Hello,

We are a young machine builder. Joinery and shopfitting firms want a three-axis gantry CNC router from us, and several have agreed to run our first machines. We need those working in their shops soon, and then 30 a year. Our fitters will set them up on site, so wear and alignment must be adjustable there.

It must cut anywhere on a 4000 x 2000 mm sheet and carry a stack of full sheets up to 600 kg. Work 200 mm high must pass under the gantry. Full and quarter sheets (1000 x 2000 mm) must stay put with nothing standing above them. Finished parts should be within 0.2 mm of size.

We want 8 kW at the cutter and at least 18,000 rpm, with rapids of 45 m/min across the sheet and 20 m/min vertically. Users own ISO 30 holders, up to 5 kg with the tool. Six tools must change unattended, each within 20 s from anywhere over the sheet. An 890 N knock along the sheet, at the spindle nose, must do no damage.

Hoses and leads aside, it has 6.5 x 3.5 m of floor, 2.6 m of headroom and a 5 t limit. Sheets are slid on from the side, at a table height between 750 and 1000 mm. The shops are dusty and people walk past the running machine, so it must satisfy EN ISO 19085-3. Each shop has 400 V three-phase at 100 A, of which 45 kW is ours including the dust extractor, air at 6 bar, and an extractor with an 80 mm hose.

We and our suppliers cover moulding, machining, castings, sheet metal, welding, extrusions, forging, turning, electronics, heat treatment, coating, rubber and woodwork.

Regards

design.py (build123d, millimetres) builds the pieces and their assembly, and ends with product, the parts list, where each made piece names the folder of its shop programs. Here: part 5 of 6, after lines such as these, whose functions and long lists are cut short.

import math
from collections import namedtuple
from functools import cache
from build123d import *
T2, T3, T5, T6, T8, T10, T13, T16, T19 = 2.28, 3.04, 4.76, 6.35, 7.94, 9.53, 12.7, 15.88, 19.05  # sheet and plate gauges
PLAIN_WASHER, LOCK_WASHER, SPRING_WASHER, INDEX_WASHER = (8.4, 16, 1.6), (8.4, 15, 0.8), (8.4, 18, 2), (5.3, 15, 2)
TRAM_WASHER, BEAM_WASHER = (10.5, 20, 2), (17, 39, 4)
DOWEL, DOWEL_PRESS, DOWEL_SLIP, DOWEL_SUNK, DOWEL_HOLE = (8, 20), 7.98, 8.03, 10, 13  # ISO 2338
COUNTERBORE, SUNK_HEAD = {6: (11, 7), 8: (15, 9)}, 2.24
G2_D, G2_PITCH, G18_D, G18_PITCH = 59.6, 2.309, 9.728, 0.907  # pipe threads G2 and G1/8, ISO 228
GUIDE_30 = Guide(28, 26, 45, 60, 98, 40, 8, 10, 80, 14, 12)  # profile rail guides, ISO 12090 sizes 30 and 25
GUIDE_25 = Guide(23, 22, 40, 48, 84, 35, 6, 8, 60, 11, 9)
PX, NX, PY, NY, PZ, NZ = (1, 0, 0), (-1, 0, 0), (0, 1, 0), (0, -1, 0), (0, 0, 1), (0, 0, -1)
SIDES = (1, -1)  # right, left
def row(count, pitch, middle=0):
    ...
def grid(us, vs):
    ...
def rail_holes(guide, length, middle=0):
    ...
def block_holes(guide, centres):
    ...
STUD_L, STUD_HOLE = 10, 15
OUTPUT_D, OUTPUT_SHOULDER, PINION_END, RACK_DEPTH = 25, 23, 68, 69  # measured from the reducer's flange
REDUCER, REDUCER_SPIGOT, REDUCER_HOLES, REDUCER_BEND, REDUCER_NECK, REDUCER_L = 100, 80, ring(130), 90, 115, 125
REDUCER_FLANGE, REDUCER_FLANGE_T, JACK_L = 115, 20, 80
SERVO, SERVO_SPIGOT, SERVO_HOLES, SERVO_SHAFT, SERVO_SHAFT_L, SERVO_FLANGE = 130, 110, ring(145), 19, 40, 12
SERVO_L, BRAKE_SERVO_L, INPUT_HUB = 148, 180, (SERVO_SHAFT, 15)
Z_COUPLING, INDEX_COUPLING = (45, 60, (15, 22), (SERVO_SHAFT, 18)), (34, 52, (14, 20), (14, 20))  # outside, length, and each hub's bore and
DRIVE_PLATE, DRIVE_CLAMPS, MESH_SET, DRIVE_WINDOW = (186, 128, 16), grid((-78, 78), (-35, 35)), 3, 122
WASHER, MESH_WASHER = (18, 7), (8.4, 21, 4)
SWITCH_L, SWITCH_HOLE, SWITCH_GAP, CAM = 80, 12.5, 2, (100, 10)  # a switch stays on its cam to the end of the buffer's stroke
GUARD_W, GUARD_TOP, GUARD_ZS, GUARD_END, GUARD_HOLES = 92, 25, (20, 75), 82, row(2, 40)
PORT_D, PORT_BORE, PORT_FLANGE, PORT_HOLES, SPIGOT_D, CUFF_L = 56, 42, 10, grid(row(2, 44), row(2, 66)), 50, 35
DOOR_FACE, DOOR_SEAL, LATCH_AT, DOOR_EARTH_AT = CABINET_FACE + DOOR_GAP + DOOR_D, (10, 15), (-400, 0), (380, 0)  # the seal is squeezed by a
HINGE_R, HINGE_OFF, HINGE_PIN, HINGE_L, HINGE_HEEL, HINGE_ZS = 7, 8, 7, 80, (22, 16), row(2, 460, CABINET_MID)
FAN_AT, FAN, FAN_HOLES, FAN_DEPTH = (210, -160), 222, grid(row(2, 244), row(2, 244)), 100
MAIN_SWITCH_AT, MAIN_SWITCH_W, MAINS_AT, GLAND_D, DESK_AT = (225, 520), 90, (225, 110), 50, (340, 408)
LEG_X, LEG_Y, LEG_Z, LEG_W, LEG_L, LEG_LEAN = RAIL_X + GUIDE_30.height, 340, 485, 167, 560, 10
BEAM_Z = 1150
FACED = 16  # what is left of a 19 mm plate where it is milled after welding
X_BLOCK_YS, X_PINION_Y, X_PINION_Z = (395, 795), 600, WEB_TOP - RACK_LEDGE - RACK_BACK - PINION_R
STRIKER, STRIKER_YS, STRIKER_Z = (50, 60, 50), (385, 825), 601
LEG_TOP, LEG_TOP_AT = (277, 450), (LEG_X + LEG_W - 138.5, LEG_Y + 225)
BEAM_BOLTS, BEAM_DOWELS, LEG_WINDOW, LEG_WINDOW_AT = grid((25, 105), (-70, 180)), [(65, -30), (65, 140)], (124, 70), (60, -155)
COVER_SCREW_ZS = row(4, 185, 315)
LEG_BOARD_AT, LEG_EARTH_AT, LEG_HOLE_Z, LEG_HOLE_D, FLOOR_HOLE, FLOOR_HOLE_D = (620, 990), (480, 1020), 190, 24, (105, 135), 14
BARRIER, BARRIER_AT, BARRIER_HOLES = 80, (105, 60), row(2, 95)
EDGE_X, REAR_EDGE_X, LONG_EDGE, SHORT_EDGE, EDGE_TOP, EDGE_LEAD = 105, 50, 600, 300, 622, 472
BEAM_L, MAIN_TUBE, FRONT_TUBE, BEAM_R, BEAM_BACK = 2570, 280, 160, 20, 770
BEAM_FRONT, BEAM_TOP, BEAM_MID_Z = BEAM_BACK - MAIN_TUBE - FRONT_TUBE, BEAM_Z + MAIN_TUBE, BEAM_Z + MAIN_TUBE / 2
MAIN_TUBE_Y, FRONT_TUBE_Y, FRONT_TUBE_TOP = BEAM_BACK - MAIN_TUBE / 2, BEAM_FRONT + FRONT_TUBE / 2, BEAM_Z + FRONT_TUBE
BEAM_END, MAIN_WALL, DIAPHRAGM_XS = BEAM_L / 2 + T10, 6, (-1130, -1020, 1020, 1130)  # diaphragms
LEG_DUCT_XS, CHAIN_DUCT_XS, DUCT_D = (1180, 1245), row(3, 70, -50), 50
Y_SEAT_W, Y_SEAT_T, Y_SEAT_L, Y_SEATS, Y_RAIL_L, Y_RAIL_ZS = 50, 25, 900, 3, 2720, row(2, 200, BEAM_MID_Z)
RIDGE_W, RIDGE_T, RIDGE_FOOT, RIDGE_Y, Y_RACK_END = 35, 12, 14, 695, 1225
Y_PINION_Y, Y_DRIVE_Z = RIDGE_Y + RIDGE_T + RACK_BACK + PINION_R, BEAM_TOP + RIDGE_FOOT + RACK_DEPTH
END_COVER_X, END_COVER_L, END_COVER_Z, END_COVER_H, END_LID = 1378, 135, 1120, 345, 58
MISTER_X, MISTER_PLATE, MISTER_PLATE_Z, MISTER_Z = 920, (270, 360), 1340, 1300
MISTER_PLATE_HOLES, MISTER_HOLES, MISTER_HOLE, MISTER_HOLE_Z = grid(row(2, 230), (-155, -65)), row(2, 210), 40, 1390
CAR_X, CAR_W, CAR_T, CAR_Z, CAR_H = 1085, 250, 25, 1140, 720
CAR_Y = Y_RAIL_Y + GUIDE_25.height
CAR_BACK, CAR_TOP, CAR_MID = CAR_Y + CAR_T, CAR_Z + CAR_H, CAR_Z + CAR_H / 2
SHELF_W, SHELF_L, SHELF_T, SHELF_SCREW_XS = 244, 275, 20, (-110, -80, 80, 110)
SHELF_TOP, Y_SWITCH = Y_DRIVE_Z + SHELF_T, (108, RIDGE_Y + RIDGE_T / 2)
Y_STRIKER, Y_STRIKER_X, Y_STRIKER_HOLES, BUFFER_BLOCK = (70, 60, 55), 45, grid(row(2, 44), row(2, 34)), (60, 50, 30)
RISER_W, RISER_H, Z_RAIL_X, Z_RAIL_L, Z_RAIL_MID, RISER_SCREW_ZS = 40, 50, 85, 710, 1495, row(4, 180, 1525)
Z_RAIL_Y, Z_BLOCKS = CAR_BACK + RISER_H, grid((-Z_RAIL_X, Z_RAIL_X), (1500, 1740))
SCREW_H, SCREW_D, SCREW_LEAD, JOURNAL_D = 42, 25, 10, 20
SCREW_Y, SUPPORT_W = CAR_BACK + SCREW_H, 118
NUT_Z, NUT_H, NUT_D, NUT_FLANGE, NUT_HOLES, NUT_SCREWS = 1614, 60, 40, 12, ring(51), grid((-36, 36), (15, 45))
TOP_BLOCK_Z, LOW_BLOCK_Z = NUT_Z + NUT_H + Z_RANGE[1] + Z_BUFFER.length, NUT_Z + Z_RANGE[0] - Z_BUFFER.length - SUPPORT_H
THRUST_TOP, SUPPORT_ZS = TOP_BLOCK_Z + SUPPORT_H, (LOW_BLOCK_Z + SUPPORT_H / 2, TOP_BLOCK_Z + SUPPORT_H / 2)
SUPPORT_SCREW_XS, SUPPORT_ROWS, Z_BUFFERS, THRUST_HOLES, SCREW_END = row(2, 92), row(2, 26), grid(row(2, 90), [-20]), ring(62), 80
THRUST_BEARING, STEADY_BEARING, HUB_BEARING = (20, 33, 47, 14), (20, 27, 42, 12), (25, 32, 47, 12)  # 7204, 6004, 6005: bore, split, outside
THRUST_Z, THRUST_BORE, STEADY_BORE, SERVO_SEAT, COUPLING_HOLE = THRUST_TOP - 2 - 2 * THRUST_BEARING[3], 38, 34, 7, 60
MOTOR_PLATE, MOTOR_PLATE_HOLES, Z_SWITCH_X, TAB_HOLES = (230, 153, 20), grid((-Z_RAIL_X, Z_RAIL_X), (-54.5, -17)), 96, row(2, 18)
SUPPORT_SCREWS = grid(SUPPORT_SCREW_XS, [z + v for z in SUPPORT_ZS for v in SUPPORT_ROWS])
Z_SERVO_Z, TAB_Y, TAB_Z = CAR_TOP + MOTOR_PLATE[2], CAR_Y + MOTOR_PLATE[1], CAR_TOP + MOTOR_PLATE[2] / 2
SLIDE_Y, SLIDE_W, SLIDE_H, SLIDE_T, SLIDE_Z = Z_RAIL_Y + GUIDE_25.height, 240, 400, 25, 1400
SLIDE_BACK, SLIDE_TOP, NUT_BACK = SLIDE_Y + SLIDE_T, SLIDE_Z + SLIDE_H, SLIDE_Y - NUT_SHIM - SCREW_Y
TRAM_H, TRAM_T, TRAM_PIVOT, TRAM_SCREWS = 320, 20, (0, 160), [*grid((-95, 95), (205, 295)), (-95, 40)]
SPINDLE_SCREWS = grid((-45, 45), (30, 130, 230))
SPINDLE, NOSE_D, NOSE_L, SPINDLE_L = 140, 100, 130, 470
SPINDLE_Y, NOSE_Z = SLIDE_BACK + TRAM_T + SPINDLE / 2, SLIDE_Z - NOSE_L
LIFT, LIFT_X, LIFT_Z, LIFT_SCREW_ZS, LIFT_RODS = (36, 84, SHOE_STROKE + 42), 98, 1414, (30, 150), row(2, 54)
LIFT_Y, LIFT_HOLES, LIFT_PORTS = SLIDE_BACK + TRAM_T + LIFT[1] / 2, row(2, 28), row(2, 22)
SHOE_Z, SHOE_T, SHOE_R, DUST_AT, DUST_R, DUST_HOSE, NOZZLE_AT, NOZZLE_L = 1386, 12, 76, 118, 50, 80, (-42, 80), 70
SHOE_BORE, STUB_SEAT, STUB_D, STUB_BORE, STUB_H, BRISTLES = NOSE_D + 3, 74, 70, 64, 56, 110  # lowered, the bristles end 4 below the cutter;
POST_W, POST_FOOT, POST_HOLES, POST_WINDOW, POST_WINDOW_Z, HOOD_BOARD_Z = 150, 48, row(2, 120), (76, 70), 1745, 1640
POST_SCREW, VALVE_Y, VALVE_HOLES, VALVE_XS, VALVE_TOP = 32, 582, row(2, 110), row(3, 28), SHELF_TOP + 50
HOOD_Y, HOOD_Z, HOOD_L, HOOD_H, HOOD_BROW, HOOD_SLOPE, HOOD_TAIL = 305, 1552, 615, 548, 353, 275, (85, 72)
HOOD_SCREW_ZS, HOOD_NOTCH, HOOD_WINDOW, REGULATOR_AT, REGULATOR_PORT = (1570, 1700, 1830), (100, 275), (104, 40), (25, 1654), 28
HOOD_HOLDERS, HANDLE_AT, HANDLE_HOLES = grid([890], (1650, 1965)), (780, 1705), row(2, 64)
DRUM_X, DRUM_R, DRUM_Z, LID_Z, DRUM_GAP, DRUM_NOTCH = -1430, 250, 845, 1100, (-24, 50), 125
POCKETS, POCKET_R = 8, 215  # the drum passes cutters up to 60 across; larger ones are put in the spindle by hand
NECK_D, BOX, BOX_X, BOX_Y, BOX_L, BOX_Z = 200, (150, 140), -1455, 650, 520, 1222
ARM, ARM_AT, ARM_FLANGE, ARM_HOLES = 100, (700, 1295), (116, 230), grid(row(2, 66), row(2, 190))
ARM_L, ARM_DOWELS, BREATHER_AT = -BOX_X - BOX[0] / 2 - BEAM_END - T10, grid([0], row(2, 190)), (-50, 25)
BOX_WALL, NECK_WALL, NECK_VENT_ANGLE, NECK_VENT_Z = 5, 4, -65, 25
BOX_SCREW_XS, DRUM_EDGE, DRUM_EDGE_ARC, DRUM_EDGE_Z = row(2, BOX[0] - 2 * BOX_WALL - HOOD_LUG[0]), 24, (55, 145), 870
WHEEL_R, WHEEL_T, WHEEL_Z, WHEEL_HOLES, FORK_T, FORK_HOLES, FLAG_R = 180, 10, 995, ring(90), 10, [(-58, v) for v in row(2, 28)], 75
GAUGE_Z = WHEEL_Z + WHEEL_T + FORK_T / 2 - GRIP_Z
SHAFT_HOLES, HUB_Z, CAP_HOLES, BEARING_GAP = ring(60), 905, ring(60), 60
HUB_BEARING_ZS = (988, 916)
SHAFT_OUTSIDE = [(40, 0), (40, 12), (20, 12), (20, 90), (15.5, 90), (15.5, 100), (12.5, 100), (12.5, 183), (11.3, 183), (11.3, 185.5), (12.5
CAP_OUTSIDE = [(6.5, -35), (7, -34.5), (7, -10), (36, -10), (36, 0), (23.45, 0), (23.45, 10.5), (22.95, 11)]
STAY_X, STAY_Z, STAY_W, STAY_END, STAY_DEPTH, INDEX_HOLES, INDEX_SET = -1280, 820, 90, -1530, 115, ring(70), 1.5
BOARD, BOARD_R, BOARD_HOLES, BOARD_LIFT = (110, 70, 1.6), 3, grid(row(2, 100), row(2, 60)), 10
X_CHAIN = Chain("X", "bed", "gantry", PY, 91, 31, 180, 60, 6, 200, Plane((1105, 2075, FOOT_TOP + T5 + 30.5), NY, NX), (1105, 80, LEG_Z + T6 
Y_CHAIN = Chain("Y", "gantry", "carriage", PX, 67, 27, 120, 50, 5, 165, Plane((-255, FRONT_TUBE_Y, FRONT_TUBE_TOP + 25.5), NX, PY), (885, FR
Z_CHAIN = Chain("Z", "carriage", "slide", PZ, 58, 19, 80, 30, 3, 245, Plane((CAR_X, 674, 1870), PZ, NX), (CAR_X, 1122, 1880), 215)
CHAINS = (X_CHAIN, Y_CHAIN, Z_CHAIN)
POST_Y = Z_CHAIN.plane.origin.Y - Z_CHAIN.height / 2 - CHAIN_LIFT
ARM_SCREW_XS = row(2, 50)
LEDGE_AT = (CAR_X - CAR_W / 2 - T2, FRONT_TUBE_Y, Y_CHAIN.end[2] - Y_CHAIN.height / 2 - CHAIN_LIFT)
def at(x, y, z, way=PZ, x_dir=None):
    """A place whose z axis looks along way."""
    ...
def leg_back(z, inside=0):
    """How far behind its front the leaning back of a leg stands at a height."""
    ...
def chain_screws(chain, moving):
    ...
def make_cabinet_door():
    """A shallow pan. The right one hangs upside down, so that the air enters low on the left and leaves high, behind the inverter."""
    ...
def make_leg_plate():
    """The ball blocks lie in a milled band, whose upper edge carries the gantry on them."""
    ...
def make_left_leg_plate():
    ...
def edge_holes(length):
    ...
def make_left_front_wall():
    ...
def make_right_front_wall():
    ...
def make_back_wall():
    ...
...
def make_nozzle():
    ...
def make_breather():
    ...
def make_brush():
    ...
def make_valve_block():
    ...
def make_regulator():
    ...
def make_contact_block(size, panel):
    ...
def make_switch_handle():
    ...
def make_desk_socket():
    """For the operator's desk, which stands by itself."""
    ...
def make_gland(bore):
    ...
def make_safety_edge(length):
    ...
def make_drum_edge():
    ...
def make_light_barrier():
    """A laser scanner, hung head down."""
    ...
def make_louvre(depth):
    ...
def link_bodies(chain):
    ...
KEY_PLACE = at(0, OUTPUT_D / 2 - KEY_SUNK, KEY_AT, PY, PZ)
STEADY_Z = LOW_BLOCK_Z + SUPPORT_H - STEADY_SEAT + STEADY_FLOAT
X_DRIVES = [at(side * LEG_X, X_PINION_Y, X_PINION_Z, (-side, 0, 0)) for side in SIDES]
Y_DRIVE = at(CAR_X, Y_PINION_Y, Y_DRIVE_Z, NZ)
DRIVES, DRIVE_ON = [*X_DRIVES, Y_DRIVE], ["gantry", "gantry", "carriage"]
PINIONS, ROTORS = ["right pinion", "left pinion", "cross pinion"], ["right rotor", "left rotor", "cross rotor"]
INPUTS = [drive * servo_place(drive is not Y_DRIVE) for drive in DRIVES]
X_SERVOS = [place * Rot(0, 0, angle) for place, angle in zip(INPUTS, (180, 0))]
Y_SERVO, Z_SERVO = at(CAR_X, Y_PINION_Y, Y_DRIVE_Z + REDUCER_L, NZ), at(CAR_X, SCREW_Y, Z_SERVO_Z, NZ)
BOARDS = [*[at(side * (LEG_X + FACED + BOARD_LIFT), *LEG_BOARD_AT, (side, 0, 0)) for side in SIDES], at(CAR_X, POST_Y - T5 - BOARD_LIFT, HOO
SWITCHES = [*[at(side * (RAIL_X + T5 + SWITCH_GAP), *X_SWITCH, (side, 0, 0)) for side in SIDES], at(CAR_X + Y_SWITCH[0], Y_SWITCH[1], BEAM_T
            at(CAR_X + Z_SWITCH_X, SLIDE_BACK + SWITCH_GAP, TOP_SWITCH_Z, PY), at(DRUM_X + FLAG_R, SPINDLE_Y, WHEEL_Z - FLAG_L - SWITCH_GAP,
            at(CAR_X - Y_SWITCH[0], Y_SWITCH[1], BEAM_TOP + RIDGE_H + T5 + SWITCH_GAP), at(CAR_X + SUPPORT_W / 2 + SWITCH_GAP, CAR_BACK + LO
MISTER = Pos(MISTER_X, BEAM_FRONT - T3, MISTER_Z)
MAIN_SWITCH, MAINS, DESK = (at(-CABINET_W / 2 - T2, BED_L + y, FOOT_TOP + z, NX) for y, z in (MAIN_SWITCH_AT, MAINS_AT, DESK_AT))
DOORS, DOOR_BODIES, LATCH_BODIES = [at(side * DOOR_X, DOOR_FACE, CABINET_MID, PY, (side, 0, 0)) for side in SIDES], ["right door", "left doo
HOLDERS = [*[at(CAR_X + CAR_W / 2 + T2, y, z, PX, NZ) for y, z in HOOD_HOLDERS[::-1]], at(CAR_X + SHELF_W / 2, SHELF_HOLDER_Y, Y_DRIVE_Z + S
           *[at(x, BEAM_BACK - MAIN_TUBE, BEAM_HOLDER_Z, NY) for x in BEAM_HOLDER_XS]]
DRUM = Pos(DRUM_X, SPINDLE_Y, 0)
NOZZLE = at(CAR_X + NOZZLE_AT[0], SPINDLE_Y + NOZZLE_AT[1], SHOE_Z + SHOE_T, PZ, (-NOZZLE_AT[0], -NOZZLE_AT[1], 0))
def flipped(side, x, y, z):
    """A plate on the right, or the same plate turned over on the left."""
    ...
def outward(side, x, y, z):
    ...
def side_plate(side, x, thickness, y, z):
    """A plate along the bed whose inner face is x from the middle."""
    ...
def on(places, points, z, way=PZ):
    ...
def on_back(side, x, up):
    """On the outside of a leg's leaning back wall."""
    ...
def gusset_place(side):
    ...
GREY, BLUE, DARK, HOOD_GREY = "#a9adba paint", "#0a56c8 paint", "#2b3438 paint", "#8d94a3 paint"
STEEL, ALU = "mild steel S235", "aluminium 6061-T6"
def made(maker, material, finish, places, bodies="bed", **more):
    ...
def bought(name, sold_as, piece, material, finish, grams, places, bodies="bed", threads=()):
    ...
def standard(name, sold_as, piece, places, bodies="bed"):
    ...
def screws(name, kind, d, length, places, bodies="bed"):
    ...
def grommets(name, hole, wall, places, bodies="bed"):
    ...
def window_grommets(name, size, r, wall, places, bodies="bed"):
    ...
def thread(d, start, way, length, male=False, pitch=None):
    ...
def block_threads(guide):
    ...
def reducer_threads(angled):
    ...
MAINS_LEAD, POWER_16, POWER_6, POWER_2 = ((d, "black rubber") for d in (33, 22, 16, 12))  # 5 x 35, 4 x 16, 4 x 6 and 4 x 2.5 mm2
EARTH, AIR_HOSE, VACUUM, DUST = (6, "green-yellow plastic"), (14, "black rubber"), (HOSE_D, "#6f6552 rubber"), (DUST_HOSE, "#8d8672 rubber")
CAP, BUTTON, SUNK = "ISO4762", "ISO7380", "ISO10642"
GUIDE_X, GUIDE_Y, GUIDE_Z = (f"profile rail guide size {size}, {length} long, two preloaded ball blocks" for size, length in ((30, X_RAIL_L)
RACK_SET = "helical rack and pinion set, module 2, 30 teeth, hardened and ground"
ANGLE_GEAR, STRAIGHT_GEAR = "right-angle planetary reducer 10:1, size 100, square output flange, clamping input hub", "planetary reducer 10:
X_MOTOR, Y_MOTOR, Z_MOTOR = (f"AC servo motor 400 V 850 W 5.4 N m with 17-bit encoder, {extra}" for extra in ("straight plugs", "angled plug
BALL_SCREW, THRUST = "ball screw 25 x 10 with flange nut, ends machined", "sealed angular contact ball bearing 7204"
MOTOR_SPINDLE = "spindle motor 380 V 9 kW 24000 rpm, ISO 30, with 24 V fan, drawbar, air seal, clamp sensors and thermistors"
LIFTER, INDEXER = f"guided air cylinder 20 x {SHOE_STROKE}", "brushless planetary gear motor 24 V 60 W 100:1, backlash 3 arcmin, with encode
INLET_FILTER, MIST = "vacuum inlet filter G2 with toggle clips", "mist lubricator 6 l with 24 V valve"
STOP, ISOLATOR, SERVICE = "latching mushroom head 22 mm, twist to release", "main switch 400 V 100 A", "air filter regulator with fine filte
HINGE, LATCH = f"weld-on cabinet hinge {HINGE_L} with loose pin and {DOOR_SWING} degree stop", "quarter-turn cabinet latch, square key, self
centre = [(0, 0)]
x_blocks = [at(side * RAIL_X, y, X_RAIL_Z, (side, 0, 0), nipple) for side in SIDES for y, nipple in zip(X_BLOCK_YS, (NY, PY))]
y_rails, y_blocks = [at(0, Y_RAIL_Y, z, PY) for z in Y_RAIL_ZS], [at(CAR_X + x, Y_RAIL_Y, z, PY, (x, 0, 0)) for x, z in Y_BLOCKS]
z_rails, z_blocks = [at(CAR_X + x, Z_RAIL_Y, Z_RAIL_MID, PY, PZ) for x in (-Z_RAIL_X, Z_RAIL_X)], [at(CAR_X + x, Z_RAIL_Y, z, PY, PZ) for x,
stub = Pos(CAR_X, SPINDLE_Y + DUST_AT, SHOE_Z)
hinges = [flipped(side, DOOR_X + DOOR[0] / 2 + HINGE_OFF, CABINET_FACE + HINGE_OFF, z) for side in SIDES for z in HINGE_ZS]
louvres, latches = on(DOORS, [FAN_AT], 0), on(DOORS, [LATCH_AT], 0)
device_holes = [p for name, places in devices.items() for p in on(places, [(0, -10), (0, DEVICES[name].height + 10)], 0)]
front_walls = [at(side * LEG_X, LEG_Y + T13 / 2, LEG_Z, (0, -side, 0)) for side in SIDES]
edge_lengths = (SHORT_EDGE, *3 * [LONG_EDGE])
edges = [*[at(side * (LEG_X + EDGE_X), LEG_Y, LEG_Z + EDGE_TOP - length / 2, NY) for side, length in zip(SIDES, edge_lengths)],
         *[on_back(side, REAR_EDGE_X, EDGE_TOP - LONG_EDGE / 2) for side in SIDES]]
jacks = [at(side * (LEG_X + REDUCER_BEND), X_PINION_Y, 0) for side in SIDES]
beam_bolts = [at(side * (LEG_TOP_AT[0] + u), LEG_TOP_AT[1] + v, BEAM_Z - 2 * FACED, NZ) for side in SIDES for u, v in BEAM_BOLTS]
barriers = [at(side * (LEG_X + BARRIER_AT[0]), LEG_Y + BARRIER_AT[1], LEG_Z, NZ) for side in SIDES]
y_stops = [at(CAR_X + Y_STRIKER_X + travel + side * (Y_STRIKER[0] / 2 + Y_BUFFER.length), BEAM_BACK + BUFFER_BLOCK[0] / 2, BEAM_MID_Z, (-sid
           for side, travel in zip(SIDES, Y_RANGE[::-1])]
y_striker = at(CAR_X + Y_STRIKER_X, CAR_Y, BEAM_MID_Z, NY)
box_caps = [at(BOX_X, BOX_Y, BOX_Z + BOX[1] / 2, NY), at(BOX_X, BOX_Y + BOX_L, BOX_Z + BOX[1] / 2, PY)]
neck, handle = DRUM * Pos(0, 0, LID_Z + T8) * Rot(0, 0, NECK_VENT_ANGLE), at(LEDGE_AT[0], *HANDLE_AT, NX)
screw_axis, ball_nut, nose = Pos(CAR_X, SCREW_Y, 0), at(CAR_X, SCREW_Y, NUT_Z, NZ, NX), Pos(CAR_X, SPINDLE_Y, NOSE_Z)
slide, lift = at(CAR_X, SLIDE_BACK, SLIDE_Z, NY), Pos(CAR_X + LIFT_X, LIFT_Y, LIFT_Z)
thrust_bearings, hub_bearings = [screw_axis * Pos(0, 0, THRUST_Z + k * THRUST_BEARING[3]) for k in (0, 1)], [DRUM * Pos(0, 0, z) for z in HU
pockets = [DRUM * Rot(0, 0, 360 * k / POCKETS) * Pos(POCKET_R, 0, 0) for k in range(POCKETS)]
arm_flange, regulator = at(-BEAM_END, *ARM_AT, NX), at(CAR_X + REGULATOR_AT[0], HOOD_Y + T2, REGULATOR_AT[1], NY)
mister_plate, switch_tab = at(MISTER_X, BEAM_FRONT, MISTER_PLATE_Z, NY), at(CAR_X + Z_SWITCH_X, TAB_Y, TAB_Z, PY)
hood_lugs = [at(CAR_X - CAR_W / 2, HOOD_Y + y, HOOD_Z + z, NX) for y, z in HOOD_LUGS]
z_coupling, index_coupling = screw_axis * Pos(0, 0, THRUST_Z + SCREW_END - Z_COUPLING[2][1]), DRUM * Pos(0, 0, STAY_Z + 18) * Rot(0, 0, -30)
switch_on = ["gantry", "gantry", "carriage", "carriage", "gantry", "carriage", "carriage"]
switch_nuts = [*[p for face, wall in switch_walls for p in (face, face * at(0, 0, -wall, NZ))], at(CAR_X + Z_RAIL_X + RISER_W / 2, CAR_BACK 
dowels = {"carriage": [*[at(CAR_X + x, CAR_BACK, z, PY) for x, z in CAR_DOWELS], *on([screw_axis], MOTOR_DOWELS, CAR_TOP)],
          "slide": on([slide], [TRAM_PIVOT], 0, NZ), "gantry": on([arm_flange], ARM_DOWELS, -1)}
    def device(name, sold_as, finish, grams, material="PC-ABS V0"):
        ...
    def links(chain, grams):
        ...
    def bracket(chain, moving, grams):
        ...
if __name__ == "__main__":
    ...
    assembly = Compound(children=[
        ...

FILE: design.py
        *device("Spindle breaker", "three-pole circuit breaker 400 V 32 A", "light grey plastic", 380),  # Spindle breaker
        *device("Branch breaker", "three-pole circuit breaker 400 V 16 A", "light grey plastic", 380),  # Branch breaker
        *device("Control breaker", "three-pole circuit breaker 400 V 6 A", "light grey plastic", 380),  # Control breaker
        *device("Blower starter", "motor starter 400 V 3 kW with overload and short-circuit trips, 24 V coil", "light grey plastic", 700),  # Blower starter
        *device("Fuse block", "circuit breaker and terminal block 400 V 100 A with earth bar", "light grey plastic", 1800),  # Fuse block
        *screws("Device screw", CAP, 5, 10, on(device_holes, centre, 3)),  # Device screw
        *standard("Device nut", "CLINCH M5", make_clinch_nut(5), on(device_holes, centre, -T3, NZ)),  # Device nut
        *bought("Main switch handle", ISOLATOR + " handle", make_switch_handle(), "PA6", "#c0281e plastic", 80, MAIN_SWITCH, threads=[thread(22, (0, 0, 0), NZ, 16, True, 1)]),  # Main switch handle
        *bought("Main switch", ISOLATOR, make_contact_block(MAIN_SWITCH_W, T2), "PA6-GF30 V0", "black plastic", 450, MAIN_SWITCH, threads=[thread(22, (0, 0, -T2), NZ, 15, pitch=1)]),  # Main switch
        *bought("Mains gland", "cable gland M50 x 1.5", make_gland(MAINS_LEAD[0]), "PA6", "black plastic", 90, MAINS, threads=[thread(GLAND_D, (0, 0, 0), NZ, 14, True, 1.5)]),  # Mains gland
        *bought("Gland nut", "gland locknut M50 x 1.5", make_nut(GLAND_D, 60, 8), "PA6", "black plastic", 11, on([MAINS], centre, -T2, NZ), threads=[thread(GLAND_D, (0, 0, 0), PZ, 8, pitch=1.5)]),  # Gland nut
        *bought("Desk socket", "panel socket 22 mm, 12 poles, 24 V", make_desk_socket(), "PA6", "black plastic", 25, DESK, threads=[thread(22, (0, 0, 0), NZ, 20, True, 1)]),  # Desk socket
        *bought("Socket nut", "panel nut M22 x 1", make_nut(22, 27, 6), "PA6", "black plastic", 3, on([DESK], centre, -T2, NZ), threads=[thread(22, (0, 0, 0), PZ, 6, pitch=1)]),  # Socket nut
        *made(make_cabinet_door, STEEL, HOOD_GREY, DOORS, DOOR_BODIES),  # Cabinet door
        *bought("Door seal", "self-adhesive hollow door seal {} x {}".format(*DOOR_SEAL), make_door_seal(), "rubber EPDM", "black rubber", 200, on(DOORS, centre, -T2, NZ), DOOR_BODIES),  # Door seal
        *bought("Hinge leaf", HINGE, make_hinge_leaf(), "steel", HOOD_GREY, 205, hinges),  # Hinge leaf
        *bought("Hinge pin", HINGE, make_dowel(HINGE_PIN, HINGE_L), "steel", "zinc steel", 24, on(hinges, centre, -HINGE_L / 2)),  # Hinge pin
        *bought("Hinge knuckle", HINGE, make_hinge_knuckle(), "steel", HOOD_GREY, 37, hinges, DOOR_BODIES),  # Hinge knuckle
        *bought("Latch housing", LATCH, make_latch_housing(), "steel", "chrome", 45, latches, DOOR_BODIES, [thread(22, (0, 0, 0), NZ, 15, True, 1.5)]),  # Latch housing
        *bought("Latch cam", LATCH, make_latch_cam(), "steel", "zinc steel", 48, latches, LATCH_BODIES),  # Latch cam
        *bought("Latch nut", "panel nut M22 x 1.5", make_nut(22, 27, 6), "steel", "zinc steel", 12, on(latches, centre, -T2, NZ), DOOR_BODIES, [thread(22, (0, 0, 0), PZ, 6, pitch=1.5)]),  # Latch nut
        *standard("Louvre nut", "CLINCH M5", make_clinch_nut(5), on(louvres, FAN_HOLES, -T2, NZ), DOOR_BODIES),  # Louvre nut
        *bought("Outlet filter", "cabinet outlet filter 223, IP54", make_louvre(15), "ABS V0", "light grey plastic", 500, louvres[0], DOOR_BODIES[0]),  # Outlet filter
        *bought("Filter fan", "cabinet filter fan 223, IP54, 230 m3/h, 24 V 30 W", make_louvre(FAN_DEPTH), "ABS V0", "light grey plastic", 1700, louvres[1], DOOR_BODIES[1]),  # Filter fan
        *screws("Louvre screw", BUTTON, 5, 12, on(louvres, FAN_HOLES, 6), DOOR_BODIES),  # Louvre screw

        *made(make_leg_plate, STEEL, BLUE, at(LEG_X, LEG_Y, LEG_Z, PX), "gantry"),  # Leg plate
        *made(make_left_leg_plate, STEEL, BLUE, at(-LEG_X, LEG_Y, LEG_Z, PX), "gantry"),  # Left leg plate
        *made(make_right_front_wall, STEEL, BLUE, front_walls[0], "gantry"),  # Right front wall
        *made(make_left_front_wall, STEEL, BLUE, front_walls[1], "gantry"),  # Left front wall
        *made(make_back_wall, STEEL, BLUE, [Pos(side * LEG_X, LEG_Y + LEG_L, LEG_Z) * Rot(LEG_LEAN, 0, 0) * at(0, -T13 / 2, 0, (0, -side, 0)) for side in SIDES], "gantry"),  # Back wall
        *made(make_gusset_plate, STEEL, BLUE, [gusset_place(side) for side in SIDES], "gantry"),  # Gusset plate
        *made(make_leg_floor, STEEL, BLUE, [flipped(side, LEG_X, LEG_Y, LEG_Z + T6 / 2) for side in SIDES], "gantry"),  # Leg floor
        *grommets("Floor", FLOOR_HOLE_D, T6, [at(side * (LEG_X + FLOOR_HOLE[0]), LEG_Y + FLOOR_HOLE[1], LEG_Z, NZ) for side in SIDES], "gantry"),  # Floor grommet
        *grommets("Wall", LEG_HOLE_D, T13, [on_back(side, EDGE_X, LEG_HOLE_Z) for side in SIDES], "gantry"),  # Wall grommet
        *made(make_leg_top, STEEL, BLUE, [flipped(side, *LEG_TOP_AT, BEAM_Z - 1.5 * FACED) for side in SIDES], "gantry"),  # Leg top
        *made(make_striker, STEEL, BLUE, [Pos(side * (LEG_X + FACED - T19 - STRIKER[0] / 2), y, STRIKER_Z) for side in SIDES for y in STRIKER_YS], "gantry"),  # Striker
        *made(make_toe_shelf, STEEL, BLUE, Pos(LEG_X, LEG_Y, LEG_Z), "gantry"),  # Toe shelf
        *made(make_toe_hood, STEEL, BLUE, Pos(LEG_X, LEG_Y, LEG_Z), "gantry"),  # Toe hood
        *made(make_right_leg_cover, STEEL, BLUE, side_plate(1, LEG_X + LEG_W, T2, LEG_Y, LEG_Z), "gantry"),  # Right leg cover
        *made(make_left_leg_cover, STEEL, BLUE, side_plate(-1, LEG_X + LEG_W, T2, LEG_Y, LEG_Z), "gantry"),  # Left leg cover
        *screws("Cover screw", BUTTON, 5, 10, [outward(side, LEG_X + LEG_W + T2, LEG_Y + y, LEG_Z + z) for side in SIDES for z in COVER_SCREW_ZS for y in (T13 / 2, leg_back(z, T13 / 2))], "gantry"),  # Cover screw
        *screws("X block screw", CAP, 8, 25, on(x_blocks, block_holes(GUIDE_30, centre), GUIDE_30.height + FACED), "gantry"),  # X block screw
        *bought("Short safety edge", "safety edge 300 long, 24 V, for an 8k2 loop", make_safety_edge(SHORT_EDGE), "aluminium", "#3a2630 rubber", 200, edges[0], "gantry"),  # Short safety edge
        *bought("Long safety edge", "safety edge 600 long, 24 V, for an 8k2 loop", make_safety_edge(LONG_EDGE), "aluminium", "black rubber", 400, edges[1:], "gantry"),  # Long safety edge
        *screws("Safety edge screw", CAP, 5, 12, [p for edge, length in zip(edges, edge_lengths) for p in on([edge], grid([0], edge_holes(length)), 4)], "gantry"),  # Safety edge screw
        *bought("Drum safety edge", "self-adhesive safety edge 400 long, 24 V, with 8k2 end resistor", make_drum_edge(), "rubber EPDM", "black rubber", 130,
                DRUM * Pos(0, 0, DRUM_EDGE_Z) * Rot(0, 0, DRUM_EDGE_ARC[0]), "gantry"),  # Drum safety edge
        *bought("Light barrier", "safety laser scanner 24 V, IEC 61496 type 3, 270 degrees, 3 m, two OSSD outputs", make_light_barrier(), "aluminium", "black paint", 500, barriers, "gantry"),  # Light barrier
        *screws("Barrier screw", CAP, 5, 10, on(barriers, grid(BARRIER_HOLES, [0]), 4), "gantry"),  # Barrier screw

        *made(make_drive_plate, ALU, "aluminium", on(DRIVES, centre, 0, NZ), DRIVE_ON),  # Drive plate
        *bought("Mesh washer", "thick washer DIN 7349 8.4", make_sleeve(*MESH_WASHER), "steel", "zinc steel", 9,
                [*on(X_DRIVES, DRIVE_CLAMPS, -FACED, NZ), *on([Y_DRIVE], DRIVE_CLAMPS, -SHELF_T, NZ)], DRIVE_ON),  # Mesh washer
        *screws("X mesh screw", CAP, 8, 35, on(X_DRIVES, DRIVE_CLAMPS, -FACED - MESH_WASHER[2], NZ), "gantry"),  # X mesh screw
        *screws("Y mesh screw", CAP, 8, 40, on([Y_DRIVE], DRIVE_CLAMPS, -SHELF_T - MESH_WASHER[2], NZ), "carriage"),  # Y mesh screw
        *bought("X reducer", ANGLE_GEAR, make_reducer(True), "aluminium", "dark grey paint", 5600, X_DRIVES, "gantry", reducer_threads(True)),  # X reducer
        *bought("X reducer output", ANGLE_GEAR, make_reducer_output(True), "steel", "steel", 1100, X_DRIVES, PINIONS[:2], [thread(8, (0, 0, PINION_END - 0.5), NZ, 18)]),  # X reducer output
        *bought("X reducer input", ANGLE_GEAR, make_reducer_input(True), "steel", "steel", 350, INPUTS[:2], ROTORS[:2], clamp_threads([INPUT_HUB])),  # X reducer input
        *bought("Y reducer", STRAIGHT_GEAR, make_reducer(False), "aluminium", "dark grey paint", 3300, Y_DRIVE, "carriage", reducer_threads(False)),  # Y reducer
        *bought("Y reducer output", STRAIGHT_GEAR, make_reducer_output(False), "steel", "steel", 900, Y_DRIVE, PINIONS[2], [thread(8, (0, 0, PINION_END - 0.5), NZ, 18)]),  # Y reducer output
        *bought("Y reducer input", STRAIGHT_GEAR, make_reducer_input(False), "steel", "steel", 280, INPUTS[2], ROTORS[2], clamp_threads([INPUT_HUB])),  # Y reducer input
        *screws("Reducer screw", CAP, 8, 35, on(X_DRIVES, REDUCER_HOLES, -REDUCER_FLANGE_T, NZ), "gantry"),  # Reducer screw
        *standard("Reducer bolt", "ISO4017 M8x35", make_bolt(8, 35, 13, 5.3), on([Y_DRIVE], REDUCER_HOLES, -REDUCER_FLANGE_T, NZ), "carriage"),  # Reducer bolt
        *standard("Jack bolt", f"ISO4017 M8x{JACK_L}", make_bolt(8, JACK_L, 13, 5.3), on(jacks, centre, X_PINION_Z - REDUCER / 2 - JACK_L, NZ), "gantry"),  # Jack bolt
        *standard("Jack nut", "ISO4035 M8", make_nut(8, 13, 4), on(jacks, centre, LEG_Z, NZ), "gantry"),  # Jack nut
        *bought("X servo", X_MOTOR, make_servo(SERVO_L, False), "aluminium", "black paint", 3900, X_SERVOS, "gantry"),  # X servo
        *bought("X servo rotor", X_MOTOR, make_servo_rotor(SERVO_L), "steel", "steel", 1700, X_SERVOS, ROTORS[:2]),  # X servo rotor

        *bought("Y servo", Y_MOTOR, make_servo(SERVO_L, True), "aluminium", "black paint", 3900, Y_SERVO, "carriage"),  # Y servo
        *bought("Y servo rotor", Y_MOTOR, make_servo_rotor(SERVO_L), "steel", "steel", 1700, Y_SERVO, ROTORS[2]),  # Y servo rotor
        *bought("Z servo", Z_MOTOR, make_servo(BRAKE_SERVO_L, True), "aluminium", "black paint", 5600, Z_SERVO, "carriage"),  # Z servo
        *bought("Z servo rotor", Z_MOTOR, make_servo_rotor(BRAKE_SERVO_L), "steel", "steel", 1900, Z_SERVO, "ball screw"),  # Z servo rotor
        *screws("Servo screw", CAP, 8, 25, on([*X_SERVOS, Y_SERVO, Z_SERVO], SERVO_HOLES, -SERVO_FLANGE, NZ), ["gantry", "carriage"]),  # Servo screw
        *bought("Key", "parallel key DIN 6885 A 8 x 7 x 32", make_key(), "steel", "steel", 13, [drive * KEY_PLACE for drive in DRIVES], PINIONS),  # Key
        *bought("Pinion", RACK_SET, make_pinion(), "steel", "steel", 720, DRIVES, PINIONS),  # Pinion
        *made(make_pinion_washer, "steel C45", "blackened steel", on(DRIVES, centre, PINION_END), PINIONS),  # Pinion washer
        *screws("Pinion screw", SUNK, 8, 20, on(DRIVES, centre, PINION_END + WASHER[1]), PINIONS),  # Pinion screw
        *made(make_pinion_guard, STEEL, DARK, X_DRIVES, "gantry"),  # Pinion guard
        *made(make_cross_guard, STEEL, DARK, Y_DRIVE, "carriage"),  # Cross guard
        *standard("Guard bolt", "ISO4017 M5x10", make_bolt(5, 10, 8, 3.5), [drive * at(x, -DRIVE_PLATE[1] / 2 - T2, DRIVE_PLATE[2] / 2, NY) for drive in DRIVES for x in GUARD_HOLES], DRIVE_ON),  # Guard bolt

        *made(make_main_tube, STEEL, BLUE, Pos(0, MAIN_TUBE_Y, BEAM_MID_Z), "gantry"),  # Main tube
        *made(make_front_tube, STEEL, BLUE, Pos(0, FRONT_TUBE_Y, BEAM_Z + FRONT_TUBE / 2), "gantry"),  # Front tube
        *grommets("Duct", DUCT_D, 5, [*[at(side * x, FRONT_TUBE_Y, BEAM_Z, NZ) for side in SIDES for x in LEG_DUCT_XS],
                                     *[at(x, FRONT_TUBE_Y, FRONT_TUBE_TOP) for x in (*CHAIN_DUCT_XS, MISTER_X)]], "gantry"),  # Duct grommet
        *made(make_diaphragm, STEEL, "steel", [at(x, MAIN_TUBE_Y, BEAM_MID_Z, PX) for x in DIAPHRAGM_XS], "gantry"),  # Diaphragm
        *made(make_beam_cap, STEEL, DARK, side_plate(1, BEAM_L / 2, T10, BEAM_FRONT, BEAM_Z), "gantry"),  # Beam cap
        *made(make_carousel_cap, STEEL, DARK, side_plate(-1, BEAM_L / 2, T10, BEAM_FRONT, BEAM_Z), "gantry"),  # Carousel cap
        *made(make_beam_pad, STEEL, BLUE, [flipped(side, *LEG_TOP_AT, BEAM_Z - FACED / 2) for side in SIDES], "gantry"),  # Beam pad
        *standard("Beam dowel", "ISO2338 10x30", make_dowel(10, 30), [Pos(side * (LEG_TOP_AT[0] + u), LEG_TOP_AT[1] + v, BEAM_Z - FACED - 15) for side in SIDES for u, v in BEAM_DOWELS], "gantry"),  # Beam dowel
        *bought("Beam washer", "conical lock washer DIN 6796 17", make_sleeve(*BEAM_WASHER), "spring steel", "zinc steel", 30, beam_bolts, "gantry"),  # Beam washer
        *screws("Beam bolt", CAP, 16, 35, on(beam_bolts, centre, BEAM_WASHER[2]), "gantry"),  # Beam bolt
        *made(make_rail_seat, STEEL, BLUE, on(y_rails, grid(row(Y_SEATS, Y_SEAT_L), [0]), 0), "gantry"),  # Rail seat
        *made(make_rack_ridge, STEEL, BLUE, Pos(0, RIDGE_Y, BEAM_TOP), "gantry"),  # Rack ridge
        *made(make_short_rack_ridge, STEEL, BLUE, Pos(0, RIDGE_Y, BEAM_TOP), "gantry"),  # Short rack ridge
        *made(make_buffer_block, STEEL, BLUE, y_stops, "gantry"),  # Buffer block
        *made(make_end_cover, STEEL, BLUE, [flipped(side, END_COVER_X, BEAM_BACK - T5, END_COVER_Z + END_COVER_H / 2) for side in SIDES], "gantry"),  # End cover
        *made(make_end_lid, STEEL, BLUE, [Pos(side * (BEAM_END + END_COVER_X - T5) / 2, BEAM_BACK + END_LID / 2, END_COVER_Z + END_COVER_H) for side in SIDES], "gantry"),  # End lid
        *bought("Y rail", GUIDE_Y, make_rail(GUIDE_25, Y_RAIL_L), "steel", "steel", 8700, y_rails, "gantry"),  # Y rail
        *bought("Y block", GUIDE_Y, make_ball_block(GUIDE_25), "steel", "steel", 510, y_blocks, "carriage", block_threads(GUIDE_25)),  # Y block
        *screws("Y rail screw", CAP, 6, 25, on(y_rails, grid(rail_holes(GUIDE_25, Y_RAIL_L), [0]), GUIDE_25.rail_h - GUIDE_25.sink), "gantry"),  # Y rail screw
        *made(make_mister_plate, STEEL, "#b9c4cc paint", mister_plate, "gantry"),  # Mister plate
        *screws("Mister plate screw", BUTTON, 5, 10, on([mister_plate], MISTER_PLATE_HOLES, T3), "gantry"),  # Mister plate screw
        *bought("Mister lid", MIST, make_mister_lid(), "aluminium", "aluminium", 1200, MISTER, "gantry"),  # Mister lid
        *bought("Mister tank", MIST, make_mister_tank(), "HDPE", "#9db5ad plastic", 600, MISTER, "gantry"),  # Mister tank
        *bought("Mister valves", MIST, make_mister_valves(), "aluminium", "dark grey paint", 900, MISTER, "gantry"),  # Mister valves
        *screws("Mister screw", CAP, 6, 12, [MISTER * at(x, -4, 35, NY) for x in MISTER_HOLES], "gantry"),  # Mister screw
        *standard("Mister nut", "CLINCH M6", make_clinch_nut(6), [MISTER * at(x, T3, 35, PY) for x in MISTER_HOLES], "gantry"),  # Mister nut
        *grommets("Mister", MISTER_HOLE, T3, mister_plate * Pos(0, MISTER_HOLE_Z - MISTER_PLATE_Z, T3), "gantry"),  # Mister grommet

        *made(make_carriage_plate, ALU, "aluminium", at(CAR_X, CAR_BACK, CAR_MID, NY), "carriage"),  # Carriage plate
        *screws("Y block screw", CAP, 6, 25, on(y_blocks, block_holes(GUIDE_25, centre), GUIDE_25.height + CAR_T - COUNTERBORE[6][1]), "carriage"),  # Y block screw
        *made(make_drive_shelf, ALU, DARK, Pos(CAR_X, Y_PINION_Y, Y_DRIVE_Z), "carriage"),  # Drive shelf
        *screws("Shelf screw", CAP, 8, 35, [at(CAR_X + x, CAR_BACK - COUNTERBORE[8][1], Y_DRIVE_Z + SHELF_T / 2, PY) for x in SHELF_SCREW_XS], "carriage"),  # Shelf screw
        *made(make_carriage_striker, ALU, "aluminium", y_striker, "carriage"),  # Carriage striker
        *screws("Striker screw", CAP, 8, 60, on([y_striker], Y_STRIKER_HOLES, Y_STRIKER[2] - COUNTERBORE[8][1]), "carriage"),  # Striker screw
        *standard("Dowel", "ISO2338 {}x{}".format(*DOWEL), make_dowel(*DOWEL), on(sum(dowels.values(), []), centre, -DOWEL_SUNK), [body for body in dowels for _ in dowels[body]]),  # Dowel
        *made(make_riser, ALU, "aluminium", [at(CAR_X + x, Z_RAIL_Y, CAR_MID, PY, PZ) for x in (-Z_RAIL_X, Z_RAIL_X)], "carriage"),  # Riser
        *screws("Riser screw", CAP, 8, 60, [at(CAR_X + x, Z_RAIL_Y - COUNTERBORE[8][1], z, PY) for x, z in grid((-Z_RAIL_X, Z_RAIL_X), RISER_SCREW_ZS)], "carriage"),  # Riser screw
        *bought("Z rail", GUIDE_Z, make_rail(GUIDE_25, Z_RAIL_L), "steel", "steel", 2270, z_rails, "carriage"),  # Z rail
        *bought("Z block", GUIDE_Z, make_ball_block(GUIDE_25), "steel", "steel", 510, z_blocks, "slide", block_threads(GUIDE_25)),  # Z block
        *screws("Z rail screw", CAP, 6, 25, on(z_rails, grid(rail_holes(GUIDE_25, Z_RAIL_L), [0]), GUIDE_25.rail_h - GUIDE_25.sink), "carriage"),  # Z rail screw
        *made(make_thrust_block, ALU, "aluminium", screw_axis * Pos(0, 0, TOP_BLOCK_Z), "carriage"),  # Thrust block
        *made(make_steady_block, ALU, "aluminium", screw_axis * Pos(0, 0, LOW_BLOCK_Z), "carriage"),  # Steady block
        *screws("Support screw", CAP, 8, 90, [at(CAR_X + x, SCREW_Y + SCREW_H - COUNTERBORE[8][1], z, PY) for x, z in SUPPORT_SCREWS], "carriage"),  # Support screw
        *bought("Thrust bearing outer", THRUST, make_outer_ring(THRUST_BEARING), "steel", "steel", 70, thrust_bearings, "carriage"),  # Thrust bearing outer
        *bought("Thrust bearing inner", THRUST, make_inner_ring(THRUST_BEARING), "steel", "steel", 40, thrust_bearings, "ball screw"),  # Thrust bearing inner
        *standard("Steady bearing outer", "BEARING 6004", make_outer_ring(STEADY_BEARING), screw_axis * Pos(0, 0, STEADY_Z), "carriage"),  # Steady bearing outer
        *standard("Steady bearing inner", "BEARING 6004", make_inner_ring(STEADY_BEARING), screw_axis * Pos(0, 0, STEADY_Z), "ball screw"),  # Steady bearing inner
        *made(make_thrust_cap, ALU, "aluminium", screw_axis * at(0, 0, THRUST_TOP + 8, NZ), "carriage"),  # Thrust cap
        *screws("Thrust cap screw", CAP, 5, 20, on([screw_axis], THRUST_HOLES, THRUST_TOP + 8), "carriage"),  # Thrust cap screw
        *bought("Ball screw", BALL_SCREW, make_ball_screw(), "steel", "steel", 1850, screw_axis * Pos(0, 0, THRUST_Z), "ball screw", [thread(20, (0, 0, 27), PZ, 15, True, 1)]),  # Ball screw
        *bought("Ball nut", BALL_SCREW, make_ball_nut(), "steel", "steel", 520, ball_nut, "slide"),  # Ball nut
        *bought("Screw locknut", "precision locknut M20 x 1", make_locknut(20, 34, 30, 10), "steel", "blackened steel", 40, screw_axis * Pos(0, 0, THRUST_Z + 2 * THRUST_BEARING[3]), "ball screw",
                [thread(20, (0, 0, 0), PZ, 10, pitch=1)]),  # Screw locknut
        *bought("Z coupling", "bellows coupling 15 x 19 with clamp hubs, 30 N m", make_coupling(*Z_COUPLING), "aluminium", "aluminium", 160, z_coupling, "ball screw", clamp_threads(coupling_hubs(*Z_COUPLING))),  # Z coupling
        *made(make_motor_plate, ALU, "aluminium", screw_axis * Pos(0, 0, Z_SERVO_Z), "carriage"),  # Motor plate
        *screws("Motor plate screw", CAP, 8, 35, on([screw_axis], MOTOR_PLATE_HOLES, Z_SERVO_Z), "carriage"),  # Motor plate screw
        *made(make_switch_tab, STEEL, "zinc steel", switch_tab, "carriage"),  # Switch tab
        *screws("Tab screw", CAP, 5, 16, on([switch_tab], grid(TAB_HOLES, [0]), T6), "carriage"),  # Tab screw
        *made(make_chain_post, STEEL, DARK, Pos(CAR_X, POST_Y, SHELF_TOP), "carriage"),  # Chain post
        *screws("Post screw", CAP, 8, 20, [at(CAR_X + x, POST_Y - POST_SCREW, SHELF_TOP + T5) for x in POST_HOLES], "carriage"),  # Post screw
        *bought("Valve block", "three 5/2 solenoid valves 24 V 1 W on a manifold with pressure switch", make_valve_block(), "aluminium", "dark grey paint", 380, Pos(CAR_X, VALVE_Y, SHELF_TOP), "carriage"),  # Valve block
        *screws("Valve screw", CAP, 5, 16, [at(CAR_X + x, VALVE_Y, SHELF_TOP + 6) for x in VALVE_HOLES], "carriage"),  # Valve screw
        *made(make_hood_roof, STEEL, HOOD_GREY, Pos(CAR_X, HOOD_Y, HOOD_Z), "carriage"),  # Hood roof
        *made(make_hood_side, STEEL, HOOD_GREY, at(CAR_X + CAR_W / 2, HOOD_Y, HOOD_Z, PX), "carriage"),  # Hood side
        *made(make_hood_chain_side, STEEL, HOOD_GREY, at(CAR_X - CAR_W / 2 - T2, HOOD_Y, HOOD_Z, PX), "carriage"),  # Hood chain side
        *made(make_chain_ledge, STEEL, HOOD_GREY, Pos(LEDGE_AT), "carriage"),  # Chain ledge
        *made(make_hood_lug, STEEL, HOOD_GREY, hood_lugs, "carriage"),  # Hood lug
        *bought("Hood handle", "bow handle 64, M5", make_handle(), "aluminium", "aluminium", 35, handle, "carriage", [thread(5, (0, v, 0), PZ, 12) for v in HANDLE_HOLES]),  # Hood handle
        *screws("Handle screw", BUTTON, 5, 10, on([handle], grid([0], HANDLE_HOLES), -T2, NZ), "carriage"),  # Handle screw
        *bought("Hose holder", f"pipe clamp {DUST_HOSE} with M8 stud", make_hose_holder(), "steel", "blackened steel", 120, HOLDERS, 3 * ["carriage"] + 2 * ["gantry"],
                [thread(8, (0, 0, 0), NZ, STUD_L, True)]),  # Hose holder
        *standard("Holder nut", "ISO4032 M8", make_nut(8, 13, 6.8), on(HOLDERS[:2], centre, -T2, NZ), "carriage"),  # Holder nut
        *window_grommets("Hood", HOOD_WINDOW, 6, T2, at(LEDGE_AT[0], *Y_CHAIN.end[1:], NX), "carriage"),  # Hood grommet
        *window_grommets("Post", POST_WINDOW, 10, T5, at(CAR_X, POST_Y - T5, POST_WINDOW_Z, NY), "carriage"),  # Post grommet
        *screws("Hood screw", BUTTON, 6, 12, [*[Pos(CAR_X, 0, 0) * outward(side, CAR_W / 2 + T2, CAR_Y + CAR_T / 2, z) for side in SIDES for z in HOOD_SCREW_ZS],
                                              *on(hood_lugs, centre, T2)], "carriage"),  # Hood screw
        *bought("Regulator", "panel air regulator G1/8", make_regulator(), "PA6", "black plastic", 140, regulator, "carriage",
                [thread(30, (0, 0, 0), PZ, 12, True, 1.5), *[thread(G18_D, (side * 21, 0, -REGULATOR_PORT), (-side, 0, 0), 8, pitch=G18_PITCH) for side in SIDES]]),  # Regulator
        *bought("Regulator nut", "panel nut M30 x 1.5", make_nut(30, 38, 7), "PA6", "black plastic", 5, regulator * Pos(0, 0, T2), "carriage", [thread(30, (0, 0, 0), PZ, 7, pitch=1.5)]),  # Regulator nut

        *made(make_nut_housing, ALU, "aluminium", ball_nut, "slide"),  # Nut housing
        *made(make_nut_shim, STEEL, "blackened steel", at(CAR_X, SLIDE_Y, NUT_Z, NY), "slide"),  # Nut shim
        *screws("Ball nut screw", CAP, 6, 25, on([ball_nut], NUT_HOLES, NUT_FLANGE), "slide"),  # Ball nut screw
        *made(make_slide_plate, ALU, "aluminium", slide, "slide"),  # Slide plate
        *screws("Z block screw", CAP, 6, 25, on(z_blocks, block_holes(GUIDE_25, centre), GUIDE_25.height + SLIDE_T - COUNTERBORE[6][1]), "slide"),  # Z block screw
        *screws("Housing screw", CAP, 8, 35, [at(CAR_X + x, SLIDE_BACK - COUNTERBORE[8][1], NUT_Z + z, PY) for x, z in NUT_SCREWS], "slide"),  # Housing screw
        *made(make_spindle_plate, ALU, "aluminium", slide, "slide"),  # Spindle plate
        *standard("Tram washer", "ISO7089 M10", make_sleeve(*TRAM_WASHER), on([slide], TRAM_SCREWS, -TRAM_T, NZ), "slide"),  # Tram washer
        *screws("Tram screw", CAP, 10, 45, on([slide], TRAM_SCREWS, -TRAM_T - TRAM_WASHER[2], NZ), "slide"),  # Tram screw
        *bought("Spindle", MOTOR_SPINDLE, make_spindle(), "aluminium", "aluminium", 22000, nose, "slide", [thread(8, (x, -SPINDLE / 2, NOSE_L + z), PY, 16) for x, z in SPINDLE_SCREWS]),  # Spindle
        *bought("Spindle shaft", MOTOR_SPINDLE, make_spindle_shaft(), "steel", "steel", 6000, nose, "spindle"),  # Spindle shaft
        *screws("Spindle screw", CAP, 8, 25, on([slide], SPINDLE_SCREWS, -COUNTERBORE[8][1]), "slide"),  # Spindle screw
        *bought("Tool holder", "ISO 30 ER32 tool holder with pull stud and 12 mm router cutter", make_tool_holder(), "steel", "steel", 800,
                [nose, *on(pockets[1:], centre, GAUGE_Z)], ["spindle"] + ["carousel"] * (POCKETS - 1)),  # Tool holder
        *bought("Lift cylinder", LIFTER, make_lift_cylinder(), "aluminium", "aluminium", 850, lift, "slide", [thread(6, (0, -LIFT[1] / 2, SLIDE_Z + z - LIFT_Z), PY, 8) for z in LIFT_SCREW_ZS]),  # Lift cylinder
        *bought("Lift rod", LIFTER, make_lift_rod(), "steel", "steel", 450, lift, "shoe", [thread(5, (0, v, SHOE_Z + SHOE_T - LIFT_Z), PZ, 10) for v in LIFT_HOLES]),  # Lift rod
        *screws("Lift screw", CAP, 6, 20, on([slide], grid([LIFT_X], LIFT_SCREW_ZS), -COUNTERBORE[6][1]), "slide"),  # Lift screw
        *made(make_shoe_plate, ALU, "aluminium", Pos(CAR_X, SPINDLE_Y, SHOE_Z), "shoe"),  # Shoe plate
        *screws("Shoe screw", CAP, 5, 20, [at(CAR_X + LIFT_X, LIFT_Y + v, SHOE_Z, NZ) for v in LIFT_HOLES], "shoe"),  # Shoe screw
        *made(make_hose_stub, ALU, "aluminium", stub, "shoe"),  # Hose stub
        *bought("Dust cuff", f"dust hose cuff {STUB_D}", make_sleeve(STUB_D, DUST_HOSE, CUFF_L), "rubber EPDM", DUST[1], 45, stub * Pos(0, 0, STUB_H - CUFF_L), "shoe"),  # Dust cuff
        *bought("Dust clamp", "worm-drive hose clip DIN 3017 70-90", make_hose_clamp(DUST_HOSE), "steel", "zinc steel", 38, stub * Pos(0, 0, STUB_H - CUFF_L / 2), "shoe"),  # Dust clamp
        *bought("Brush", f"self-adhesive strip brush, {BRISTLES} mm nylon bristles", make_brush(), "PA6", "black plastic", 90, Pos(CAR_X, SPINDLE_Y, SHOE_Z), "shoe"),  # Brush
        *bought("Nozzle", "mist nozzle M8 with side jet", make_nozzle(), "brass", "brass", 25, NOZZLE, "shoe", [thread(8, (0, 0, 0), NZ, SHOE_T, True)]),  # Nozzle
        *made(make_chain_arm, STEEL, DARK, Pos(CAR_X, SLIDE_Y, SLIDE_TOP), "slide"),  # Chain arm
        *screws("Chain arm screw", CAP, 6, 16, [at(CAR_X + x, SLIDE_Y + SLIDE_T / 2, SLIDE_TOP + T6) for x in ARM_SCREW_XS], "slide"),  # Chain arm screw

        *made(make_arm_flange, STEEL, DARK, arm_flange, "gantry"),  # Arm flange
        *screws("Arm screw", CAP, 10, 20, on([arm_flange], ARM_HOLES, T10), "gantry"),  # Arm screw
        *made(make_carousel_arm, STEEL, BLUE, Pos(-BEAM_END - T10 - ARM_L / 2, *ARM_AT), "gantry"),  # Carousel arm
        *made(make_carousel_box, STEEL, BLUE, Pos(BOX_X, BOX_Y + BOX_L / 2, BOX_Z + BOX[1] / 2), "gantry"),  # Carousel box
        *made(make_box_lug, STEEL, BLUE, on(box_caps, grid(BOX_SCREW_XS, [0]), 0), "gantry"),  # Box lug
        *made(make_box_cap, STEEL, BLUE, box_caps, "gantry"),  # Box cap
        *screws("Box screw", BUTTON, 6, 12, on(box_caps, grid(BOX_SCREW_XS, [0]), T3), "gantry"),  # Box screw
        *bought("Breather", "breather elbow M10", make_breather(), "brass", "chrome", 60, at(BOX_X - BOX[0] / 2, BOX_Y + BOX_L / 2 + BREATHER_AT[0], BOX_Z + BOX[1] / 2 + BREATHER_AT[1], NX), "gantry",
                [thread(10, (0, 0, 0), NZ, 8, True)]),  # Breather
        *made(make_neck_cap, STEEL, BLUE, DRUM * Pos(0, 0, BOX_Z), "gantry"),  # Neck cap
        *made(make_neck, STEEL, BLUE, neck, "gantry"),  # Neck
        *screws("Neck screw", BUTTON, 5, 8, neck * at(NECK_D / 2, 0, NECK_VENT_Z, PX), "gantry"),  # Neck screw
        *made(make_drum_lid, STEEL, BLUE, DRUM * Pos(0, 0, LID_Z), "gantry"),  # Drum lid
        *made(make_drum_band, STEEL, BLUE, DRUM * Pos(0, 0, DRUM_Z) * Rot(0, 0, DRUM_GAP[1]), "gantry"),  # Drum band
        *made(make_carousel_shaft, "steel C45", "blackened steel", DRUM * at(0, 0, LID_Z, NZ), "gantry", threads=[thread(25, (0, 0, 185.5), PZ, 9.5, True, 1.5)]),  # Carousel shaft
        *screws("Shaft screw", CAP, 8, 20, on([DRUM], SHAFT_HOLES, LID_Z - SHAFT_OUTSIDE[1][1], NZ), "gantry"),  # Shaft screw
        *standard("Hub bearing inner", "BEARING 6005", make_inner_ring(HUB_BEARING), hub_bearings, "gantry"),  # Hub bearing inner
        *standard("Hub bearing outer", "BEARING 6005", make_outer_ring(HUB_BEARING), hub_bearings, "carousel"),  # Hub bearing outer
        *made(make_inner_spacer, ALU, "aluminium", DRUM * Pos(0, 0, HUB_BEARING_ZS[0] - BEARING_GAP), "gantry"),  # Inner spacer
        *made(make_outer_spacer, ALU, "aluminium", DRUM * Pos(0, 0, HUB_BEARING_ZS[0] - BEARING_GAP), "carousel"),  # Outer spacer
        *bought("Hub locknut", "self-locking shaft nut KM5, M25 x 1.5", make_locknut(25, 38, 31, 7), "steel", "blackened steel", 30, DRUM * at(0, 0, HUB_BEARING_ZS[1], NZ), "gantry",
                [thread(25, (0, 0, 0), PZ, 7, pitch=1.5)]),  # Hub locknut
        *made(make_carousel_hub, ALU, "aluminium", DRUM * Pos(0, 0, HUB_Z), "carousel"),  # Carousel hub
        *made(make_drive_cap, "steel C45", "blackened steel", DRUM * Pos(0, 0, HUB_Z), "carousel"),  # Drive cap
        *screws("Drive cap screw", CAP, 5, 20, on([DRUM], CAP_HOLES, HUB_Z + CAP_OUTSIDE[3][1], NZ), "carousel"),  # Drive cap screw
        *made(make_carousel_wheel, ALU, "aluminium", DRUM * Pos(0, 0, WHEEL_Z), "carousel"),  # Carousel wheel
        *screws("Wheel screw", CAP, 6, 20, on([DRUM], [*WHEEL_HOLES, (FLAG_R, 0)], WHEEL_Z + WHEEL_T), "carousel"),  # Wheel screw
        *made(make_index_flag, STEEL, "zinc steel", DRUM * Pos(FLAG_R, 0, WHEEL_Z), "carousel"),  # Index flag
        *made(make_tool_fork, "acetal (POM)", "white plastic", on(pockets, centre, WHEEL_Z + WHEEL_T), "carousel"),  # Tool fork
        *screws("Fork screw", CAP, 5, 20, on(pockets, FORK_HOLES, WHEEL_Z + WHEEL_T + FORK_T), "carousel"),  # Fork screw
        *made(make_stay_rib, STEEL, BLUE, at(STAY_X, LEG_Y, LEG_Z, PX), "gantry"),  # Stay rib
        *made(make_stay_gusset, STEEL, BLUE, at(STAY_X, SPINDLE_Y - STAY_W / 2, STAY_Z, NY), "gantry"),  # Stay gusset
        *made(make_motor_shelf, STEEL, BLUE, DRUM * Pos(0, 0, STAY_Z), "gantry"),  # Motor shelf
        *bought("Index motor", INDEXER, make_index_motor(), "steel", "black paint", 1500, DRUM * Pos(0, 0, STAY_Z), "gantry"),  # Index motor
        *bought("Index shaft", INDEXER, make_index_shaft(), "steel", "steel", 100, DRUM * Pos(0, 0, STAY_Z), "carousel"),  # Index shaft
        *screws("Index screw", CAP, 5, 25, on([DRUM], INDEX_HOLES, STAY_Z - 6, NZ), "gantry"),  # Index screw
        *bought("Index washer", "thick washer DIN 7349 5.3", make_sleeve(*INDEX_WASHER), "steel", "zinc steel", 2.4, on([DRUM], INDEX_HOLES, STAY_Z + T6), "gantry"),  # Index washer
        *standard("Index nut", "ISO7040 M5", make_insert_nut(), on([DRUM], INDEX_HOLES, STAY_Z + T6 + INDEX_WASHER[2]), "gantry"),  # Index nut
        *bought("Index coupling", "bellows coupling 14 x 14 with clamp hubs, 18 N m", make_coupling(*INDEX_COUPLING), "aluminium", "aluminium", 80, index_coupling, "carousel",
                clamp_threads(coupling_hubs(*INDEX_COUPLING))),  # Index coupling
        *screws("Hub screw", CAP, 4, 12, [place * clamp_screw(*INPUT_HUB) for place in INPUTS], ROTORS),  # Hub screw
        *screws("Coupling screw", CAP, 4, 12, [place * clamp_screw(*hub) for place, sizes in ((z_coupling, Z_COUPLING), (index_coupling, INDEX_COUPLING)) for hub in coupling_hubs(*sizes)],
                ["ball screw", "carousel"]),  # Coupling screw

        *bought("Proximity switch", "inductive proximity sensor M12 x 1, 4 mm on all metals, 24 V PNP", make_switch(), "brass", "chrome", 35, SWITCHES, switch_on, [thread(12, (0, 0, 3), PZ, SWITCH_L - 3, True, 1)]),  # Proximity switch
        *standard("Switch nut", "ISO4035 M12x1", make_nut(12, 18, 6), switch_nuts, [switch_on[k // 2] for k in range(len(switch_nuts))]),  # Switch nut

        *made(make_junction_board, "FR4", "green plastic", BOARDS, DRIVE_ON),  # Junction board
        *bought("Board spacer", "hexagon spacer M3 x 10, male and female", make_board_spacer(), "brass", "brass", 2, on(BOARDS, BOARD_HOLES, -BOARD_LIFT), DRIVE_ON,
                [thread(3, (0, 0, 0), NZ, 6, True), thread(3, (0, 0, BOARD_LIFT), NZ, 7)]),  # Board spacer
        *screws("Board screw", CAP, 3, 6, on(BOARDS, BOARD_HOLES, BOARD[2]), DRIVE_ON),  # Board screw
        *bracket(X_CHAIN, False, 160),  # X chain anchor
        *links(X_CHAIN, 190),  # X chain link
        *bracket(X_CHAIN, True, 160),  # X chain tow bracket
        *bracket(Y_CHAIN, False, 110),  # Y chain anchor
        *links(Y_CHAIN, 100),  # Y chain link
        *bracket(Y_CHAIN, True, 110),  # Y chain tow bracket
        *bracket(Z_CHAIN, False, 60),  # Z chain anchor
        *links(Z_CHAIN, 50),  # Z chain link
        *bracket(Z_CHAIN, True, 60),  # Z chain tow bracket
        *screws("Chain screw", SUNK, 5, 12, [p for chain in CHAINS for moving in (False, True) for p in chain_screws(chain, moving)], [body for chain in CHAINS for body in (chain.on, chain.moves)]),  # Chain screw
    ])

    MOVING = ["gantry", "carriage", "slide", "shoe", "spindle", "carousel", "ball screw", *PINIONS, *ROTORS, *DOOR_BODIES, *LATCH_BODIES, *[body for chain in CHAINS for body in link_bodies(chain)]]
    WEBS, WALLS, TUBES = ("Right web", "Left web", "Web"), ("Right front wall", "Left front wall", "Back wall"), ("Main tube", "Front tube")
    BULKHEADS, RIDGES = ("Bay wall", "Bulkhead", "End bulkhead"), ("Rack ridge", "Short rack ridge")
    WELDS = [("Foot flange", *WEBS, "Bay floor", "Lug pad", "Front tray", "Chain tray"), ("Lashing lug", "Lug pad"), ("Web", *WEBS[:2], "End bulkhead"), ("Bay wall", *WEBS), ("Bulkhead", *WEBS),
             ("Top flange", *WEBS, "Rail bar", "Rack seat", "Cross member", "Deck member", "Stop block"), ("Rail bar", "Rail bar", "Cross member", "Deck member", "Switch cam"), ("Fork pocket", "Bay floor"),
             ("Cable trough", *BULKHEADS), *[(name, "Cross member", "Header", "Table seat") for name in ("Stringer", "Edge stringer")],
             ("Cabinet shell", "Cabinet side", "Switch side"), ("Cabinet front", "Cabinet shell", "Cabinet side", "Switch side", "Hinge leaf"), ("Cabinet door", "Hinge knuckle", "Earth stud"),
             *[(name, *WALLS, "Leg floor", "Leg top", "Striker") for name in ("Leg plate", "Left leg plate")], ("Leg top", *WALLS), ("Leg floor", *WALLS), ("Gusset plate", *WALLS),
             ("Toe shelf", "Right front wall", "Toe hood"), ("Stay rib", "Back wall", "Stay gusset", "Motor shelf"), ("Stay gusset", "Motor shelf"),
             ("Main tube", "Front tube", "Diaphragm", "Rail seat", *RIDGES, "Buffer block"), ("Rail seat", "Rail seat"), ("Beam pad", *TUBES), ("Beam cap", *TUBES, "End cover"),
             ("Carousel cap", *TUBES, "End cover"), ("End lid", "End cover"), ("Switch cam", *RIDGES), ("Long switch cam", *RIDGES),
             ("Hood roof", "Hood side", "Hood lug"), ("Chain ledge", "Hood chain side"),
             ("Carousel arm", "Arm flange", "Carousel box"), ("Carousel box", "Box lug", "Neck cap"), ("Neck", "Neck cap", "Drum lid"), ("Drum band", "Drum lid")]
    PRESSED = [("Beam dowel", "Leg top"), ("Dowel", "Carriage plate", "Slide plate", "Carousel cap"), ("Hinge pin", "Hinge leaf"), ("Hose stub", "Shoe plate"), ("Steady bearing inner", "Ball screw"),
               ("Seal cord", "Table panel"), ("Hose cuff", "Zone port", "Hose elbow"), ("Dust cuff", "Hose stub"), ("Device nut", "Mounting panel", "Drive panel"), ("Entry nut", "Cabinet shell"),
               ("Louvre nut", "Cabinet door"), ("Gauge nut", "End deck"), ("Mister nut", "Mister plate")]
    GLUED = [("Brush", "Shoe plate"), ("Door seal", "Cabinet door"), ("Drum safety edge", "Drum band")]
